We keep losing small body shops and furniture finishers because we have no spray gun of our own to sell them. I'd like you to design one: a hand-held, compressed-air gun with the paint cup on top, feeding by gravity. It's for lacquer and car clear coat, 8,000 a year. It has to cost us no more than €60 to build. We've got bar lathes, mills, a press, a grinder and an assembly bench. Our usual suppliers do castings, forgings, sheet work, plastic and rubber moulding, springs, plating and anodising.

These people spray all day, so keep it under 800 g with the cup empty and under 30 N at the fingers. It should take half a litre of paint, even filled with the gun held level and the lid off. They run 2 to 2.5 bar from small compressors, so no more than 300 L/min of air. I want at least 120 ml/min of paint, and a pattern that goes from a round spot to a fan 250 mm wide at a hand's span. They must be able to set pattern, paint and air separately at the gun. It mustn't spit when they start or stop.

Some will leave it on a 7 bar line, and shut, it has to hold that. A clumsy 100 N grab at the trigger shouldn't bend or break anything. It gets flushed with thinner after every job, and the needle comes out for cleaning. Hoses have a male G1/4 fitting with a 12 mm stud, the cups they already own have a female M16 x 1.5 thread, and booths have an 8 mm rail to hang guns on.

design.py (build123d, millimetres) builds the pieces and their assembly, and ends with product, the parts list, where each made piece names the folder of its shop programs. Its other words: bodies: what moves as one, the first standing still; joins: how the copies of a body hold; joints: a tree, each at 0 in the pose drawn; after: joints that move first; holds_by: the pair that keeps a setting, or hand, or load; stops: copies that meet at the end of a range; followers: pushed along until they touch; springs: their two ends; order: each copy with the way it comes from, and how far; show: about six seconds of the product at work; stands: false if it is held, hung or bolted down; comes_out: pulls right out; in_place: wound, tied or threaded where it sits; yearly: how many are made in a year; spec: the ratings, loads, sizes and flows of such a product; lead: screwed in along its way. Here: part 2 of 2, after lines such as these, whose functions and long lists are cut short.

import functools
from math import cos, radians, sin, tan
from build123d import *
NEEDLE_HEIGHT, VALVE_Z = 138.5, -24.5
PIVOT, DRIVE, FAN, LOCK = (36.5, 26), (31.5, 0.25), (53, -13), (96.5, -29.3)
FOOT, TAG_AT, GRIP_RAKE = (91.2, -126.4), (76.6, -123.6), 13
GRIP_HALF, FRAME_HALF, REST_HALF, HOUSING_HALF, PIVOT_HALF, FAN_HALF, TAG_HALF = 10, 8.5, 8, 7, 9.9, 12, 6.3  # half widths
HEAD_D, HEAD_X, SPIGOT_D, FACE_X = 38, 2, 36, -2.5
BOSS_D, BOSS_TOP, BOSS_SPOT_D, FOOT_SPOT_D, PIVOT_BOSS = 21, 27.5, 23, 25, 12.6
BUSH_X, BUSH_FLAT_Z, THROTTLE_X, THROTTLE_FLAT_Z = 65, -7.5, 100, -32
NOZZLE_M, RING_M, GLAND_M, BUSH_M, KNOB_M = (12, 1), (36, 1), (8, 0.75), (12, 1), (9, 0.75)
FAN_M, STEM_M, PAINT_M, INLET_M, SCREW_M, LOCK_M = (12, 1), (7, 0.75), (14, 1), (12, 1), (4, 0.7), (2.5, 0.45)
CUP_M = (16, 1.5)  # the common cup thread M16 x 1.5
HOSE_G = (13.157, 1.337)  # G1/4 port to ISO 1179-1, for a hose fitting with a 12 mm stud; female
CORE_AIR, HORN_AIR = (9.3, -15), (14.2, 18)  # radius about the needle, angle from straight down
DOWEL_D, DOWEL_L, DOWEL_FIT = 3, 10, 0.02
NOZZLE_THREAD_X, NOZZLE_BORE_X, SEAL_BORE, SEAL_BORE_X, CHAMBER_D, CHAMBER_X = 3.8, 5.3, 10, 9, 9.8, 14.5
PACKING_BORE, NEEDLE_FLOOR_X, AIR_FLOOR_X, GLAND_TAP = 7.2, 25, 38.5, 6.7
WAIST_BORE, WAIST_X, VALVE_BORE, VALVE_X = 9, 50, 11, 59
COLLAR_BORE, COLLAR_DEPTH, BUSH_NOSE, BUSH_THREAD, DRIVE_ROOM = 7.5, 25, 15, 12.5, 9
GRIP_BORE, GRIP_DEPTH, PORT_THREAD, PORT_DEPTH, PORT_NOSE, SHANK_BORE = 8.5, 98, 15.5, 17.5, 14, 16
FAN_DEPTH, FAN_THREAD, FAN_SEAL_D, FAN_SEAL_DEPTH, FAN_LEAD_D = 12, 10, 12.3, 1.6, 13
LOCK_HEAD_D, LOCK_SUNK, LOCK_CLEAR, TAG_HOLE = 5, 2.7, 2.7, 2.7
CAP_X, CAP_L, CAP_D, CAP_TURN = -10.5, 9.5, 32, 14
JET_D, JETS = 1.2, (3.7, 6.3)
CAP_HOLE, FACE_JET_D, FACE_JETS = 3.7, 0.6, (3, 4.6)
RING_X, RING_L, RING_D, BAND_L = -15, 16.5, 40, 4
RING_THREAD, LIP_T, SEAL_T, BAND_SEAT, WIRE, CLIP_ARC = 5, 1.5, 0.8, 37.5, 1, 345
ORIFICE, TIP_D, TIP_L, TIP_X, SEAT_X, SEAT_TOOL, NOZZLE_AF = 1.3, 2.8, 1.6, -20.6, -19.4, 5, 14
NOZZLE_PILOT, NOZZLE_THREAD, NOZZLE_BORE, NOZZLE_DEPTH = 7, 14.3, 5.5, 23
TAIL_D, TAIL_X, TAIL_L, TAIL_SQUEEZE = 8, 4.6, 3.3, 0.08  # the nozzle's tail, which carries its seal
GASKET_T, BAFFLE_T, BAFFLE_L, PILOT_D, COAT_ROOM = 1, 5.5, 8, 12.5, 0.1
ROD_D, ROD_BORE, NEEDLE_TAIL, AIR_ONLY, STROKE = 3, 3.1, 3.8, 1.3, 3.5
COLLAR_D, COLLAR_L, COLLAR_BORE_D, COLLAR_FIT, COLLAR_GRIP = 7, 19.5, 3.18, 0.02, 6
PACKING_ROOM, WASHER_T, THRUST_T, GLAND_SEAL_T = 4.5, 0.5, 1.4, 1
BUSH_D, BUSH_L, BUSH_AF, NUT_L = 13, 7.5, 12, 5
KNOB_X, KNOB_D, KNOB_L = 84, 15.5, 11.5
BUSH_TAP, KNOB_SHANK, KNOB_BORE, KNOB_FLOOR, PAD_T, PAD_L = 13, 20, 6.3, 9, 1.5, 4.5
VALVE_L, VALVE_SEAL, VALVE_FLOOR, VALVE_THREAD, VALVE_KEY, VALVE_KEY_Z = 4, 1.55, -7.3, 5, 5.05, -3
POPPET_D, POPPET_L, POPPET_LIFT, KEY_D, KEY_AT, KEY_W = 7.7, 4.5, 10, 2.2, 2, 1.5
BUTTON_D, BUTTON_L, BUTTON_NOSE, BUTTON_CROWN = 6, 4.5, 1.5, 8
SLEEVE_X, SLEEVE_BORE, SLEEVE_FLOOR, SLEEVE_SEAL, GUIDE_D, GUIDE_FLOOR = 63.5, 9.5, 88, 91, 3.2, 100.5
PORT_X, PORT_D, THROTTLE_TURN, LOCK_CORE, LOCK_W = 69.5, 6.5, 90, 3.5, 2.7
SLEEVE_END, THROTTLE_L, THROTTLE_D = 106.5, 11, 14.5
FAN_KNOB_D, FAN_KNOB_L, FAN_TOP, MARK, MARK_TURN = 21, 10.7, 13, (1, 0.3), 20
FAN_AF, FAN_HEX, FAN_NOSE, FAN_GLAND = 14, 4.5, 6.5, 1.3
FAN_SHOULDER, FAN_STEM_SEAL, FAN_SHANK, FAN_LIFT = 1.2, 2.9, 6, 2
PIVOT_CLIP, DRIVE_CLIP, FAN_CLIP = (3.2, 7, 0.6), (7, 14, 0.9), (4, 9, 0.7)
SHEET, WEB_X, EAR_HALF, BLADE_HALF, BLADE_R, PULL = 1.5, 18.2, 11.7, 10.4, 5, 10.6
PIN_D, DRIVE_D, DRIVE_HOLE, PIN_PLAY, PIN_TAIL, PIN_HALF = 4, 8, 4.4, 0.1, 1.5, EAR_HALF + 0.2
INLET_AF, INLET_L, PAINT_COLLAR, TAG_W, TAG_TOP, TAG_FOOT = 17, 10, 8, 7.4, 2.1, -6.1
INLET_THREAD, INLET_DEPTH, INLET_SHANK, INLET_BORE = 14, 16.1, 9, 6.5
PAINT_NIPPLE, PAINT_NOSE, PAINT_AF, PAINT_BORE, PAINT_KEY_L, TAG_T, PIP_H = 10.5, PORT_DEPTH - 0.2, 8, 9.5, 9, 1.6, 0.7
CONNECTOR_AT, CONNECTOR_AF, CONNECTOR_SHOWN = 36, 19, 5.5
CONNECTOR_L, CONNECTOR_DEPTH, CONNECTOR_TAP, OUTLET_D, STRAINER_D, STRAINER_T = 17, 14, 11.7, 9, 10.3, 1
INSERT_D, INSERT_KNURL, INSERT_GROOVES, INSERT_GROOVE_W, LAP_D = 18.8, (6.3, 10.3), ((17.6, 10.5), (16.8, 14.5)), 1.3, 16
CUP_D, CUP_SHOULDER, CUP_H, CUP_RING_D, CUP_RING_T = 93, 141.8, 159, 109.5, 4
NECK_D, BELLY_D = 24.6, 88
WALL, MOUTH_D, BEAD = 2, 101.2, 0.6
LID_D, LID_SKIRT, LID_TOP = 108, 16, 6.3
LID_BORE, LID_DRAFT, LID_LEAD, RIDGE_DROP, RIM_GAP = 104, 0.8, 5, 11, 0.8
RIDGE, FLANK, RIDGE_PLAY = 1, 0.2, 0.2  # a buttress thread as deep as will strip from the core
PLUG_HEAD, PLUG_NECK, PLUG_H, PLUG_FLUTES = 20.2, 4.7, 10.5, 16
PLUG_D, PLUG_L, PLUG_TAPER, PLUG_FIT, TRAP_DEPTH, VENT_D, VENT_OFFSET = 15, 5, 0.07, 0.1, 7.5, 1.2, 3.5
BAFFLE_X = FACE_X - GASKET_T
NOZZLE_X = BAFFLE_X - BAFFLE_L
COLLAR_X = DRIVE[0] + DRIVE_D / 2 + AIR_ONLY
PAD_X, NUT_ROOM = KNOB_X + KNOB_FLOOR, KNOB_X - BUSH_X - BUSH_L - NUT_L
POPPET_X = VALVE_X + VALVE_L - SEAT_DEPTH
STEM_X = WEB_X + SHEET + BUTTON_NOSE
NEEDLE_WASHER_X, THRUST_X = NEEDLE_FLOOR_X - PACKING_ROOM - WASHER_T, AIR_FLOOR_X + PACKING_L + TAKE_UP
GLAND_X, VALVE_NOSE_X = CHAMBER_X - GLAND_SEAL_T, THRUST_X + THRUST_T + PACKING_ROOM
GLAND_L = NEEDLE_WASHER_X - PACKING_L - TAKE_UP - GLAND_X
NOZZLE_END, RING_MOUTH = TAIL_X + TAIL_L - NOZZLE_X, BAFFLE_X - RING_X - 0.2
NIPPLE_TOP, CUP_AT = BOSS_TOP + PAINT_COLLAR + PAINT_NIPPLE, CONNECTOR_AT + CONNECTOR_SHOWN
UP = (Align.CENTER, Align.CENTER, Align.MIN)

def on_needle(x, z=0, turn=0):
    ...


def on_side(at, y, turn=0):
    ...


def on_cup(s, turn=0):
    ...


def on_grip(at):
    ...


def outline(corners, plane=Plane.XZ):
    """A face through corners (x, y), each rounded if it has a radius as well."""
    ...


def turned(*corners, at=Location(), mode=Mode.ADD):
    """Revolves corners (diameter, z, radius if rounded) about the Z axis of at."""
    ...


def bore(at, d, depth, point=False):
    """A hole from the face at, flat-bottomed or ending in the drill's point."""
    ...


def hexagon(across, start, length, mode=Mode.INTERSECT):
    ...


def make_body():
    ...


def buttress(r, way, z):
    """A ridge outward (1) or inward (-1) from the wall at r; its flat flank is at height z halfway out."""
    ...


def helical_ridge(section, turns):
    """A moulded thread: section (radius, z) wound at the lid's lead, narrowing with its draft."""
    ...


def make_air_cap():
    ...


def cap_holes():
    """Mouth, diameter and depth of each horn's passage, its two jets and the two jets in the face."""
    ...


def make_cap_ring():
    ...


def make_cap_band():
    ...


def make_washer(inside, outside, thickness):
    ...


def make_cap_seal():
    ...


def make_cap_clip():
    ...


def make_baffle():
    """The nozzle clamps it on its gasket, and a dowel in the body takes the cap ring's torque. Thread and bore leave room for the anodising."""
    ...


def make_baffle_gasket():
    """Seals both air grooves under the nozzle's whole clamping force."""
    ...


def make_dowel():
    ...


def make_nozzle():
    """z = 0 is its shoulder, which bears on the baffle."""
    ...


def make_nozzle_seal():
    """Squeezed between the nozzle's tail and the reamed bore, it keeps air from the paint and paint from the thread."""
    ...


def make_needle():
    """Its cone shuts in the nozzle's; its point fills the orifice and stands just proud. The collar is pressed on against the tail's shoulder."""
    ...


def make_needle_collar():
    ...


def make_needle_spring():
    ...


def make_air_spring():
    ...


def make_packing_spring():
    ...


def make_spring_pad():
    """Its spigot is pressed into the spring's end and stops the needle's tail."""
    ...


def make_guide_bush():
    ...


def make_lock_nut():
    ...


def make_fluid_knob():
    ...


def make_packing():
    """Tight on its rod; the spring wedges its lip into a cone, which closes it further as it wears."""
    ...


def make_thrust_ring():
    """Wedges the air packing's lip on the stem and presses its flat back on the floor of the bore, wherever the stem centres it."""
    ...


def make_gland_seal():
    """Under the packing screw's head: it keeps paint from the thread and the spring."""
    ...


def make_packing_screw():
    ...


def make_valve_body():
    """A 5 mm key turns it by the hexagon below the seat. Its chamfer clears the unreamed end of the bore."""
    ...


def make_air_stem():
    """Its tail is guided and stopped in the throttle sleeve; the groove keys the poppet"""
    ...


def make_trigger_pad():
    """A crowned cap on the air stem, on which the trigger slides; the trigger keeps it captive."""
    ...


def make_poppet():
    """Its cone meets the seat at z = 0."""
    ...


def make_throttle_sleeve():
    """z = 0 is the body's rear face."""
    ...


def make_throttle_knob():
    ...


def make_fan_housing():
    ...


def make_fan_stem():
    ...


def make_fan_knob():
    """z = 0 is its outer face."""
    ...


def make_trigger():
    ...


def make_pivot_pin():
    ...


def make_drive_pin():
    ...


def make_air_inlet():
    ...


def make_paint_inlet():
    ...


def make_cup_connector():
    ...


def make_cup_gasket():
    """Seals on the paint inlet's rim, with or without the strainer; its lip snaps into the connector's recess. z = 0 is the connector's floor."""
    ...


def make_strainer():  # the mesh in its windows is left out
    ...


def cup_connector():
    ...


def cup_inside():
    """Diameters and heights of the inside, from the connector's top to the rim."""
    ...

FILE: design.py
@functools.cache
def make_cup():
    with BuildPart() as cup:
        seat = CUP_SHOULDER - CUP_RING_T
        turned((0, 0), (NECK_D, 0), (27.5, 13.5, 12), (BELLY_D, 43.7, 35), (CUP_D, seat - 2.5), (CUP_D + 2 * BEAD, seat - 0.7),
               (CUP_D + 2 * BEAD, seat - 0.3), (CUP_D, seat), (CUP_D, CUP_SHOULDER),
               (MOUTH_D, CUP_SHOULDER + 0.2, 1), (MOUTH_D, CUP_H), *cup_inside()[::-1], (0, CONNECTOR_L - CONNECTOR_SHOWN))
        bore(Rot(X=180), LAP_D + 0.4, CONNECTOR_L - CONNECTOR_SHOWN)
        add(cup_connector(), mode=Mode.SUBTRACT)
        helical_ridge(buttress(LID_BORE / 2 - RIDGE - RIDGE_PLAY, 1, CUP_H - RIDGE_DROP), 1.5)
    return cup.part


def make_cup_ring():
    with BuildPart() as ring:
        turned((CUP_D + 0.05, 0), (CUP_RING_D - 0.2, 0), (CUP_RING_D, -CUP_RING_T), (CUP_D + 0.2, -CUP_RING_T))
    return ring.part


def lid_inside():
    """Skirt, the conical lip that the thread wedges into the cup's rim (z = 0), roof and the well for the plug."""
    lip = MOUTH_D - 2 * WALL
    skirt = [(LID_BORE - 2 * (z + RIDGE_DROP) * tan(radians(LID_DRAFT)), z) for z in (-LID_SKIRT, RIM_GAP)]
    return [*skirt, (lip + RIM_GAP / 2, RIM_GAP), (lip - 2, -4), (lip - 4, -4), (lip - 4.4, 2.5, 1),
            (PLUG_D + 3.2, LID_TOP - WALL, 1), (PLUG_D + 2.6, LID_TOP - TRAP_DEPTH - 1.5, 1), (0, LID_TOP - TRAP_DEPTH - 1.5)]


@functools.cache
def make_lid():
    with BuildPart() as lid:
        floor = LID_TOP - TRAP_DEPTH
        turned((PLUG_D, LID_TOP), (PLUG_D + 4, LID_TOP), (98, 4.5, 1), (100, 2.6), (105, 2.6, 1), (LID_D - 0.2, -0.5, 2),
               (LID_D + 0.4, -LID_SKIRT), *lid_inside(), (0, floor), (PLUG_D - PLUG_TAPER * TRAP_DEPTH, floor, 0.8))
        # The drip trap's inlet, out of line with the plug's tube, and the thread
        bore(Pos(VENT_OFFSET, 0, floor), VENT_D, WALL)
        helical_ridge(buttress(LID_BORE / 2, -1, FLANK * RIDGE_PLAY - RIDGE_DROP - 0.02), 1.5)
    return lid.part


def make_vent_plug():
    """Wedged in the lid's well like a cork, it makes a drip trap of it: the vent's tube ends in the middle of that room, clear of paint that gets in."""
    with BuildPart() as plug:
        roof, mouth = PLUG_H - WALL, (PLUG_H - WALL - TRAP_DEPTH) / 2
        head = [(VENT_D + 0.2, PLUG_H), (17.5, PLUG_H), (PLUG_HEAD - 0.4, PLUG_H - 1.2), (PLUG_HEAD, PLUG_NECK), (17.9, PLUG_NECK), (17.7, roof)]
        stem = [(PLUG_D + PLUG_FIT + PLUG_TAPER * z, z) for z in (roof, -PLUG_L)]
        inside = [(12.6, -PLUG_L), (12.3, roof, 0.5), (3.6, roof, 0.5), (3.2, mouth), (VENT_D, mouth)]
        turned(*head, *stem, *inside)
        with PolarLocations(10.9, PLUG_FLUTES, 180 / PLUG_FLUTES):
            with Locations((0, 0, PLUG_NECK)):
                Cone(1.2, 1.3, PLUG_H - PLUG_NECK, align=UP, mode=Mode.SUBTRACT)
    return plug.part


def make_grip_tag():
    """A clip astride the web in the finger rest's notch; two pips, on the y axis, snap into the web's hole."""
    with BuildPart() as tag:
        inner, outer, rake = TAG_HALF, TAG_HALF + TAG_T, tan(radians(GRIP_RAKE))
        cheek = [(outer, TAG_FOOT, 1.2), (outer, TAG_TOP), (inner, TAG_TOP), (inner, TAG_FOOT + TAG_T, 0.5)]
        extrude(outline(cheek + [(-y, *rest) for y, *rest in cheek[::-1]], Plane.YZ), TAG_W, both=True, taper=0.7)
        side = [(-TAG_W / 2, TAG_TOP + 0.1, 0.9), (TAG_W / 2, TAG_TOP + 0.1, 0.9), (TAG_W / 2, TAG_FOOT - 1), (-TAG_W / 2, TAG_FOOT - 1)]
        extrude(outline([(x - z * rake, z, *rest) for x, z, *rest in side]), outer + 1, both=True, mode=Mode.INTERSECT)
        with BuildPart() as pip:  # square below, with a lead-in above
            turned((0, inner + 0.2), (TAG_HOLE - 0.1, inner + 0.2), (TAG_HOLE - 0.1, inner - PIP_H), (0, inner - PIP_H), at=Rot(X=-90))
            split(bisect_by=Plane((0, inner - PIP_H, -0.2), z_dir=(0, 2, -1)))
        mirror(pip.part, Plane.XZ)
    return tag.part


def make_o_ring(inside, cord):
    with BuildPart() as ring:
        Torus((inside + cord) / 2, cord / 2)
    return ring.part


def make_e_clip(groove, outside, thickness):  # its lugs are left out
    with BuildPart() as clip:
        with BuildSketch():
            Circle(outside / 2)
            Circle(groove / 2, mode=Mode.SUBTRACT)
            Polygon((0, -0.42 * groove), (outside, -0.42 * groove), (outside, 0.42 * groove), (0, 0.42 * groove), align=None, mode=Mode.SUBTRACT)
        extrude(amount=thickness)
    return clip.part


def make_knob_screw():
    with BuildPart() as screw:
        turned((0, 0), (7.5, 0), (4, -1.75), (4, -7.6), (3.2, -8), (0, -8))
        for turn in (0, 90):
            extrude(outline([(-2.2, 0), (2.2, 0), (0.6, -2.2), (-0.6, -2.2)]).rotate(Axis.Z, turn), 0.5, both=True, mode=Mode.SUBTRACT)
    return screw.part


def make_lock_screw():
    with BuildPart() as screw:
        turned((0, 2.5), (4.1, 2.5), (4.5, 2.3), (4.5, 0), (2.5, 0), (2.5, -15.7), (1.9, -16), (0, -16))
        hexagon(2, 1.2, 2, Mode.SUBTRACT)
    return screw.part


if __name__ == "__main__":
    gun = Pos(Z=NEEDLE_HEIGHT)
    axis = lambda x, turn=0: gun * on_needle(x, 0, turn)
    valve = lambda x, turn=0: gun * on_needle(x, VALVE_Z, turn)

    fan = lambda z, turn=MARK_TURN: gun * on_side(FAN, -FAN_HALF - z, turn)
    cup = lambda z: gun * on_cup(CUP_AT + z)
    packing, packing_spring, knob_screw = make_packing(), make_packing_spring(), make_knob_screw()
    assembly = Compound(children=[
        gun * make_body(),  # Body-1
        gun * on_grip(FOOT) * Rot(Z=25) * make_air_inlet(),  # Air inlet-1
        gun * Pos(TAG_AT[0], 0, TAG_AT[1]) * make_grip_tag(),  # Grip tag-1
        axis(FACE_X - DOWEL_L / 2) * Pos(Y=HORN_AIR[0]) * make_dowel(),  # Baffle dowel-1
        axis(BAFFLE_X) * make_baffle_gasket(),  # Baffle gasket-1
        axis(BAFFLE_X) * make_baffle(),  # Baffle-1
        axis(NOZZLE_X) * make_nozzle(),  # Nozzle-1
        axis(TAIL_X) * make_nozzle_seal(),  # Nozzle seal-1
        axis(CAP_X, CAP_TURN) * make_air_cap(),  # Air cap-1
        axis(RING_X + LIP_T) * make_cap_seal(),  # Cap seal-1
        axis(RING_X) * make_cap_ring(),  # Cap ring-1
        axis(RING_X) * make_cap_band(),  # Cap band-1
        axis(RING_X - 0.6, -115) * make_cap_clip(),  # Cap clip-1
        axis(GLAND_X) * make_packing_screw(),  # Packing screw-1
        axis(GLAND_X) * make_gland_seal(),  # Gland seal-1
        axis(NEEDLE_WASHER_X) * Rot(X=180) * packing,  # Packing-1
        axis(NEEDLE_WASHER_X) * make_washer(3.2, 7, WASHER_T),  # Packing washer-1
        axis(NEEDLE_WASHER_X + WASHER_T) * packing_spring,  # Packing spring-1
        axis(SEAT_X) * make_needle(),  # Needle-1
        axis(COLLAR_X) * make_needle_collar(),  # Needle collar-1
        axis(COLLAR_X + COLLAR_L) * make_needle_spring(),  # Needle spring-1
        axis(PAD_X) * make_spring_pad(),  # Spring pad-1
        axis(BUSH_X) * make_guide_bush(),  # Guide bush-1
        axis(BUSH_X + BUSH_L) * make_lock_nut(),  # Lock nut-1
        axis(KNOB_X) * make_fluid_knob(),  # Fluid knob-1
        valve(AIR_FLOOR_X) * packing,  # Packing-2
        valve(THRUST_X) * make_thrust_ring(),  # Thrust ring-1
        valve(THRUST_X + THRUST_T) * packing_spring,  # Packing spring-2
        valve(VALVE_X) * make_valve_body(),  # Valve body-1
        valve(VALVE_X + VALVE_SEAL) * make_o_ring(9, 1),  # Valve seal-1
        valve(STEM_X) * make_air_stem(),  # Air stem-1
        valve(STEM_X - BUTTON_NOSE) * make_trigger_pad(),  # Trigger pad-1
        valve(POPPET_X) * make_poppet(),  # Poppet-1
        valve(POPPET_X + POPPET_L) * make_air_spring(),  # Air spring-1
        valve(THROTTLE_X) * make_throttle_sleeve(),  # Throttle sleeve-1
        valve(SLEEVE_SEAL) * make_o_ring(9.5, 1.5),  # Throttle seal-1
        valve(SLEEVE_END) * make_throttle_knob(),  # Throttle knob-1
        valve(SLEEVE_END + THROTTLE_L - 0.25) * knob_screw,  # Knob screw-1
        gun * on_side(LOCK, LOCK_SUNK - GRIP_HALF) * make_lock_screw(),  # Locking screw-1
        fan(0) * make_fan_housing(),  # Fan housing-1
        fan(-0.75) * make_o_ring(10.5, 1),  # Fan housing seal-1
        fan(0) * make_fan_stem(),  # Fan stem-1
        fan(FAN_STEM_SEAL) * make_o_ring(6, 1),  # Fan stem seal-1
        fan(-FAN_NOSE - FAN_CLIP[2]) * make_e_clip(*FAN_CLIP),  # Fan clip-1
        fan(FAN_TOP) * make_fan_knob(),  # Fan knob-1
        fan(FAN_TOP - 0.25, 50) * knob_screw,  # Knob screw-2
        gun * make_trigger(),  # Trigger-1
        gun * on_side(PIVOT, 0) * make_pivot_pin(),  # Pivot pin-1
        gun * on_side(PIVOT, PIN_HALF + PIVOT_CLIP[2] + 0.05) * make_e_clip(*PIVOT_CLIP),  # Pivot clip-1
        gun * on_side(DRIVE, 0, -PULL / 2) * make_drive_pin(),  # Drive pin-1
        gun * on_side(DRIVE, PIN_HALF + DRIVE_CLIP[2] + 0.05) * make_e_clip(*DRIVE_CLIP),  # Drive clip-1
        gun * on_cup(BOSS_TOP) * make_paint_inlet(),  # Paint inlet-1
        gun * on_cup(NIPPLE_TOP - STRAINER_T) * make_strainer(),  # Strainer-1
        cup(CONNECTOR_DEPTH - CONNECTOR_SHOWN) * make_cup_gasket(),  # Cup gasket-1
        cup(-CONNECTOR_SHOWN) * make_cup_connector(),  # Cup connector-1
        cup(0) * make_cup(),  # Cup-1
        cup(CUP_SHOULDER) * make_cup_ring(),  # Cup ring-1
        cup(CUP_H) * make_lid(),  # Lid-1
        cup(CUP_H + LID_TOP) * make_vent_plug(),  # Vent plug-1
    ])


def made(material, finish, *names, **more):
    return {name: {"folder": name.lower().replace(" ", "_"), "material": material, "finish": finish, **more} for name in names}


def spot(x, z=0, y=0):
    return [x, y, z + NEEDLE_HEIGHT]


def thread(size, start, end, male=True, at=Location()):
    return {"male": male, "d": size[0], "pitch": size[1], "from": (at * Pos(Z=start)).position, "to": (at * Pos(Z=end)).position}


def angle(travel, size):
    return 360 * travel / size[1]


def put(way, *copies, travel=60):
    return [{"put": [copy], "from": way, "travel": travel} for copy in copies]


def group(name, first, *steps):
    return {"group": name, "steps": [{"put": [first]}, *steps]}


FRONT, REAR, NEAR, FAR = [-1, 0, 0], [1, 0, 0], [0, -1, 0], [0, 1, 0]
CUP_UP, GRIP_DOWN = list(Plane(on_cup(0)).z_dir), list(Plane(on_grip(FOOT)).z_dir)
CUP_DOWN = [-v for v in CUP_UP]
LID_AT, PAINT_IN, AIR_IN = ((Pos(Z=NEEDLE_HEIGHT) * at).position for at in (on_cup(CUP_AT + CUP_H), on_cup(CUP_AT + 20), on_grip(FOOT) * Pos(Z=INLET_L - 2)))
HORN_OUT = (Pos(Z=NEEDLE_HEIGHT) * on_needle(CAP_X, 0, CAP_TURN) * cap_holes()[1][0] * Pos(Z=-1.5)).position
THREADS = {
    "Body": [thread(NOZZLE_M, FACE_X, NOZZLE_THREAD_X, False, on_needle(0)), thread(GLAND_M, CHAMBER_X, CHAMBER_X + GLAND_TAP, False, on_needle(0)),
             thread(BUSH_M, 0, -BUSH_THREAD - 1.5, False, on_needle(BUSH_X)), thread(GLAND_M, WAIST_X, WAIST_X - GLAND_TAP, False, on_needle(0, VALVE_Z)),
             thread(FAN_M, 0, -FAN_THREAD, False, on_side(FAN, -FAN_HALF)), thread(PAINT_M, 0, -PORT_THREAD, False, on_cup(BOSS_TOP)),
             thread(INLET_M, -INLET_SHANK - 0.5, -INLET_SHANK - PORT_THREAD, False, on_grip(FOOT))],
    "Nozzle": [thread(NOZZLE_M, NOZZLE_THREAD, NOZZLE_PILOT + 1.5)],
    "Baffle": [thread(RING_M, -BAFFLE_T, 0)],
    "Cap ring": [thread(RING_M, RING_MOUTH, RING_THREAD, False)],
    "Packing screw": [thread(GLAND_M, GLAND_L, 0)],
    "Valve body": [thread(GLAND_M, VALVE_NOSE_X - VALVE_X, VALVE_NOSE_X - VALVE_X + VALVE_THREAD)],
    "Guide bush": [thread(BUSH_M, -BUSH_THREAD, 0), thread(KNOB_M, BUSH_L, BUSH_L - BUSH_TAP, False)],
    "Lock nut": [thread(KNOB_M, 0, NUT_L, False)],
    "Fluid knob": [thread(KNOB_M, -KNOB_SHANK, 0)],
    "Fan housing": [thread(FAN_M, -FAN_NOSE, 0), thread(STEM_M, -FAN_GLAND, -FAN_NOSE, False)],
    "Fan stem": [thread(STEM_M, 0.4 - FAN_NOSE, FAN_SHOULDER)],
    "Air inlet": [thread(INLET_M, -INLET_SHANK - PORT_NOSE, -INLET_SHANK), thread(HOSE_G, INLET_L, INLET_L - INLET_THREAD, False)],
    "Paint inlet": [thread(PAINT_M, -PORT_NOSE, 0), thread(CUP_M, PAINT_COLLAR + PAINT_NIPPLE, PAINT_COLLAR)],
    "Cup connector": [thread(CUP_M, 0, CONNECTOR_TAP, False)],
}

product = {
    "name": "Gravity-feed paint spray gun",
    "yearly": 8000,
    "pieces": {
        **made("aluminium 6061-T6", "chrome", "Body", "Cap ring", "Fan knob"),
        **made("aluminium 6061-T6", "grey anodised aluminium", "Baffle"),
        **made("aluminium 6061-T6", "#0a28d2 anodised aluminium", "Cap band"),
        **made("brass CW617N", "chrome", "Air cap"),
        **made("brass C360", "chrome", "Guide bush", "Lock nut", "Fluid knob", "Throttle sleeve", "Throttle knob", "Air inlet", "Needle collar",
               "Cup connector"),
        **made("brass C360", "brass", "Thrust ring", "Valve body", "Fan housing", "Fan stem"),
        **made("stainless steel 303", "stainless steel", "Nozzle", "Needle", "Air stem", "Paint inlet", "Packing screw"),
        **made("stainless steel 304", "stainless steel", "Trigger", "Pivot pin", "Drive pin", "Needle spring", "Air spring", "Packing spring"),
        **made("stainless steel 304", "stainless steel", "Cap clip", flexible=True),
        **made("PTFE", "white plastic", "Packing", "Cap seal", "Nozzle seal", "Gland seal"),
        **made("acetal (POM)", "white plastic", "Poppet", "Spring pad", "Trigger pad"),
        **made("HDPE", "white plastic", "Cup gasket", "Baffle gasket"),
        **made("PP", "#e4e4de plastic", "Cup", "Lid"),
        **made("PP", "#0560f0 plastic", "Cup ring", "Vent plug"),
        **made("PP", "#0618c0 plastic", "Grip tag"),
        "Packing washer": {"bought": "ISO7089 M3", "material": "stainless steel 304"},
        "Baffle dowel": {"bought": "ISO2338 3x10", "material": "stainless steel 303"},
        "Valve seal": {"bought": "ORING 9x1", "material": "rubber FKM"},
        "Throttle seal": {"bought": "ORING 9.5x1.5", "material": "rubber FKM"},
        "Fan housing seal": {"bought": "ORING 10.5x1", "material": "rubber FKM"},
        "Fan stem seal": {"bought": "ORING 6x1", "material": "rubber FKM"},
        "Fan clip": {"bought": "DIN6799 4", "material": "stainless steel 304"},
        "Pivot clip": {"bought": "DIN6799 3.2", "material": "stainless steel 304"},
        "Drive clip": {"bought": "DIN6799 7", "material": "stainless steel 304"},
        "Locking screw": {"bought": "ISO4762 M2.5x16", "material": "stainless steel 304", "finish": "stainless steel"},
        "Knob screw": {"bought": "countersunk cross-head screw DIN 965 M4x8", "material": "stainless steel 304", "finish": "stainless steel",
                       "threads": [{"male": True, "d": 4, "pitch": 0.7, "from": [0, 0, -1.75], "to": [0, 0, -8]}]},
        "Strainer": {"bought": "gravity cup strainer, nylon mesh", "material": "PA6", "finish": "white plastic", "grams": 0.3},
    },
    "bodies": {
        "gun": ["Body-1"],
        "trigger": ["Trigger-1", "Drive pin-1", "Drive clip-1"],  # the pin swivels in the ears and stays square to the needle
        "needle": ["Needle-1", "Needle collar-1"],
        "air valve": ["Air stem-1", "Poppet-1", "Trigger pad-1"],
        "fluid knob": ["Fluid knob-1", "Spring pad-1"],
        "lock nut": ["Lock nut-1"],
        "throttle": ["Throttle sleeve-1", "Throttle seal-1", "Throttle knob-1", "Knob screw-1"],
        "fan valve": ["Fan stem-1", "Fan stem seal-1", "Fan clip-1", "Fan knob-1", "Knob screw-2"],
        "cap ring": ["Cap ring-1", "Cap band-1", "Cap seal-1"],
        "air cap": ["Air cap-1", "Cap clip-1"],
        "cup": ["Cup connector-1", "Cup gasket-1", "Cup-1", "Cup ring-1"],
        "lid": ["Lid-1", "Vent plug-1"],
    },
    "joins": [["Needle collar-1", "Needle-1", "press"], ["Trigger pad-1", "Air stem-1", "press"], ["Cap band-1", "Cap ring-1", "press"],
              ["Poppet-1", "Air stem-1", "overmould"], ["Cup-1", "Cup connector-1", "overmould"],
              ["Grip tag-1", "Body-1", "snap"], ["Cup ring-1", "Cup-1", "snap"], ["Cup gasket-1", "Cup connector-1", "snap"],
              ["Vent plug-1", "Lid-1", "press"], ["Baffle dowel-1", "Body-1", "press"], ["Nozzle seal-1", "Nozzle-1", "press"],
              ["Air inlet-1", "Body-1", "glue"], ["Paint inlet-1", "Body-1", "glue"]],  # screwed in with a locking thread sealant
    "joints": [
        # With the fluid knob as set; backed right out, it lets the trigger go on to 11.4 degrees and the air stem's stop
        {"name": "trigger", "type": "hinge", "on": "gun", "moves": "trigger", "at": spot(*PIVOT), "axis": NEAR, "range": [0, PULL]},
        {"name": "air valve", "type": "slide", "on": "gun", "moves": "air valve", "at": spot(POPPET_X, VALVE_Z), "axis": REAR, "range": [0, POPPET_LIFT]},
        {"name": "needle", "type": "slide", "on": "gun", "moves": "needle", "at": spot(COLLAR_X), "axis": REAR, "range": [0, STROKE]},
        # Its thread leaves the bush after 8.5 mm; from there it is drawn off the spring, not turned
        {"name": "fluid knob", "type": "screw", "on": "gun", "moves": "fluid knob", "at": spot(KNOB_X), "axis": REAR, "pitch": KNOB_M[1],
         "range": [angle(-STROKE, KNOB_M), angle(KNOB_SHANK + 1, KNOB_M)], "after": {"lock nut": angle(NUT_ROOM, KNOB_M)},
         "holds_by": ["Lock nut-1", "Guide bush-1"], "comes_out": True},
        {"name": "lock nut", "type": "screw", "on": "fluid knob", "moves": "lock nut", "at": spot(KNOB_X), "axis": REAR,
         "pitch": KNOB_M[1], "range": [0, angle(NUT_ROOM, KNOB_M)]},
        {"name": "throttle", "type": "hinge", "on": "gun", "moves": "throttle", "at": spot(THROTTLE_X, VALVE_Z), "axis": FRONT,
         "range": [-THROTTLE_TURN, 0], "holds_by": ["Throttle seal-1", "Body-1"]},
        {"name": "fan valve", "type": "screw", "on": "gun", "moves": "fan valve", "at": spot(*FAN), "axis": FAR, "pitch": STEM_M[1],
         "range": [0, angle(FAN_LIFT, STEM_M)],
         "holds_by": ["Fan stem seal-1", "Fan housing-1"]},
        {"name": "cap ring", "type": "screw", "on": "gun", "moves": "cap ring", "at": spot(RING_X), "axis": FRONT, "pitch": RING_M[1],
         "range": [0, angle(BAFFLE_T + 1, RING_M)], "comes_out": True},
        {"name": "air cap", "type": "hinge", "on": "cap ring", "moves": "air cap", "at": spot(CAP_X), "axis": FRONT,
         "after": {"cap ring": 90}, "holds_by": ["Cap seal-1", "Air cap-1"]},
        {"name": "cup", "type": "screw", "on": "gun", "moves": "cup", "at": LID_AT, "axis": CUP_UP, "pitch": CUP_M[1],
         "range": [0, angle(PAINT_NIPPLE, CUP_M)], "comes_out": True},
        {"name": "lid", "type": "screw", "on": "cup", "moves": "lid", "at": LID_AT, "axis": CUP_UP, "pitch": LID_LEAD, "range": [0, 720], "comes_out": True},
    ],
    "stops": [{"joint": "air valve", "at": 0, "between": ["Poppet-1", "Valve body-1"]}, {"joint": "needle", "at": 0, "between": ["Needle-1", "Nozzle-1"]},
              {"joint": "needle", "at": STROKE, "between": ["Needle-1", "Spring pad-1"]},
              {"joint": "air valve", "at": POPPET_LIFT, "between": ["Air stem-1", "Throttle sleeve-1"]},
              {"joint": "throttle", "at": 0, "between": ["Throttle sleeve-1", "Locking screw-1"]},
              {"joint": "throttle", "at": -THROTTLE_TURN, "between": ["Throttle sleeve-1", "Locking screw-1"]},
              {"joint": "fan valve", "at": 0, "between": ["Fan clip-1", "Fan housing-1"]},
              {"joint": "fan valve", "at": angle(FAN_LIFT, STEM_M), "between": ["Fan stem-1", "Body-1"]}],
    "followers": [{"joint": "air valve", "between": ["Trigger pad-1", "Trigger-1"], "toward": -1},
                  {"joint": "needle", "between": ["Needle collar-1", "Drive pin-1"], "toward": -1}],
    "springs": [{"copy": "Needle spring-1", "from": ["needle", spot(COLLAR_X + COLLAR_L)], "to": ["fluid knob", spot(PAD_X - PAD_T)]},
                {"copy": "Air spring-1", "from": ["air valve", spot(POPPET_X + POPPET_L, VALVE_Z)], "to": ["throttle", spot(SLEEVE_FLOOR, VALVE_Z)]}],

    "order": [
        {"put": ["Body-1"]}, *put(GRIP_DOWN, "Air inlet-1", "Grip tag-1"), *put(CUP_UP, "Paint inlet-1"),
        *put(FRONT, "Packing spring-1", "Packing washer-1", "Packing-1", "Gland seal-1", "Packing screw-1"),
        # The poppet is moulded round its stem, and the cup round its connector; neither is slid on
        group("valve", "Valve body-1", *put(REAR, "Valve seal-1")), group("stem", "Air stem-1", *put(REAR, "Poppet-1")),
        group("sleeve", "Throttle sleeve-1", *put(FRONT, "Throttle seal-1")),
        *put(REAR, "Packing-2", "Thrust ring-1", "Packing spring-2", "@valve", "@stem", "Air spring-1", "@sleeve", travel=100),
        *put(NEAR, "Locking screw-1"), *put(REAR, "Throttle knob-1", "Knob screw-1"),
        group("fan stem", "Fan stem-1", *put(NEAR, "Fan stem seal-1")),
        group("fan", "Fan housing-1", *put(FAR, "Fan housing seal-1"), *put(NEAR, "@fan stem"),
              *put([-cos(radians(MARK_TURN)), 0, -sin(radians(MARK_TURN))], "Fan clip-1")),
        *put(NEAR, "@fan", "Fan knob-1", "Knob screw-2"),
        group("nozzle", "Nozzle-1", *put(REAR, "Nozzle seal-1")),
        *put(FRONT, "Trigger pad-1", "Baffle dowel-1", "Baffle gasket-1", "Baffle-1", "@nozzle"),
        {"put": ["Trigger-1"], "path": [[0, 0, -24], [-3, 0, -6], [0, 0, -30]]},
        *put(NEAR, "Pivot pin-1", "Drive pin-1"), *put(FRONT, "Pivot clip-1", "Drive clip-1", travel=8),
        group("needle", "Needle-1", *put(FRONT, "Needle collar-1", travel=85)), group("spring", "Needle spring-1", *put(REAR, "Spring pad-1")),
        group("knob", "Fluid knob-1", *put(FRONT, "Lock nut-1")), *put(REAR, "Guide bush-1", "@needle", "@spring", "@knob", travel=125),
        group("cap", "Cap ring-1", *put(FRONT, "Cap band-1"), *put(REAR, "Cap seal-1", "Air cap-1"),
              {"put": ["Cap clip-1"], "in_place": "opened"}), *put(FRONT, "@cap"),
        group("cup", "Cup connector-1", *put(CUP_UP, "Cup-1"), *put(CUP_DOWN, "Cup gasket-1", "Cup ring-1", travel=160)), *put(CUP_UP, "Strainer-1", "@cup"),
        group("lid", "Lid-1", *put(CUP_UP, "Vent plug-1")), {"put": ["@lid"], "from": CUP_UP, "travel": 20, "lead": LID_LEAD, "at": LID_AT},
    ],
    "show": [{"move": {"trigger": PULL}, "seconds": 1.2}, {"move": {"fan valve": 540}, "seconds": 1.2}, {"move": {"throttle": -60}, "seconds": 0.8},
             {"move": {"fan valve": 0, "throttle": 0}, "seconds": 1}, {"move": {"trigger": 0}, "seconds": 0.8},
             {"move": {"trigger": PULL}, "seconds": 0.5}, {"move": {"trigger": 0}, "seconds": 0.5}],
    "stands": False,
    "spec": {
        "size": [167, 110, 346], "grams": 720,
        "mates": [["Air inlet-1", "G1/4"], ["Paint inlet-1", "M16x1.5"]],
        "work": [{"drive": "trigger", "by": "finger", "out": "needle", "travel": STROKE}],
        "loads": [{"in": "Body-1", "bar": 7}, {"joint": "trigger", "newtons": 100}],
        "flows": [{"of": "air", "bar": 2.5, "in": AIR_IN, "out": spot(CAP_X - CAP_L + 0.4, (CAP_HOLE + TIP_D) / 4),
                   "open": {"trigger": PULL}, "shut": {"trigger": 0}, "bore": (CAP_HOLE - TIP_D) / 2},
                  {"of": "air", "bar": 2.5, "in": AIR_IN, "out": HORN_OUT,
                   "open": {"trigger": PULL}, "shut": {"trigger": PULL, "fan valve": angle(FAN_LIFT, STEM_M)}, "bore": JET_D},
                  {"of": "paint", "in": PAINT_IN, "out": spot(SEAT_X + 3, 1.8), "open": {"trigger": PULL}, "bore": ORIFICE}],
    },
}
for name, threads in THREADS.items():
    product["pieces"][name]["threads"] = threads
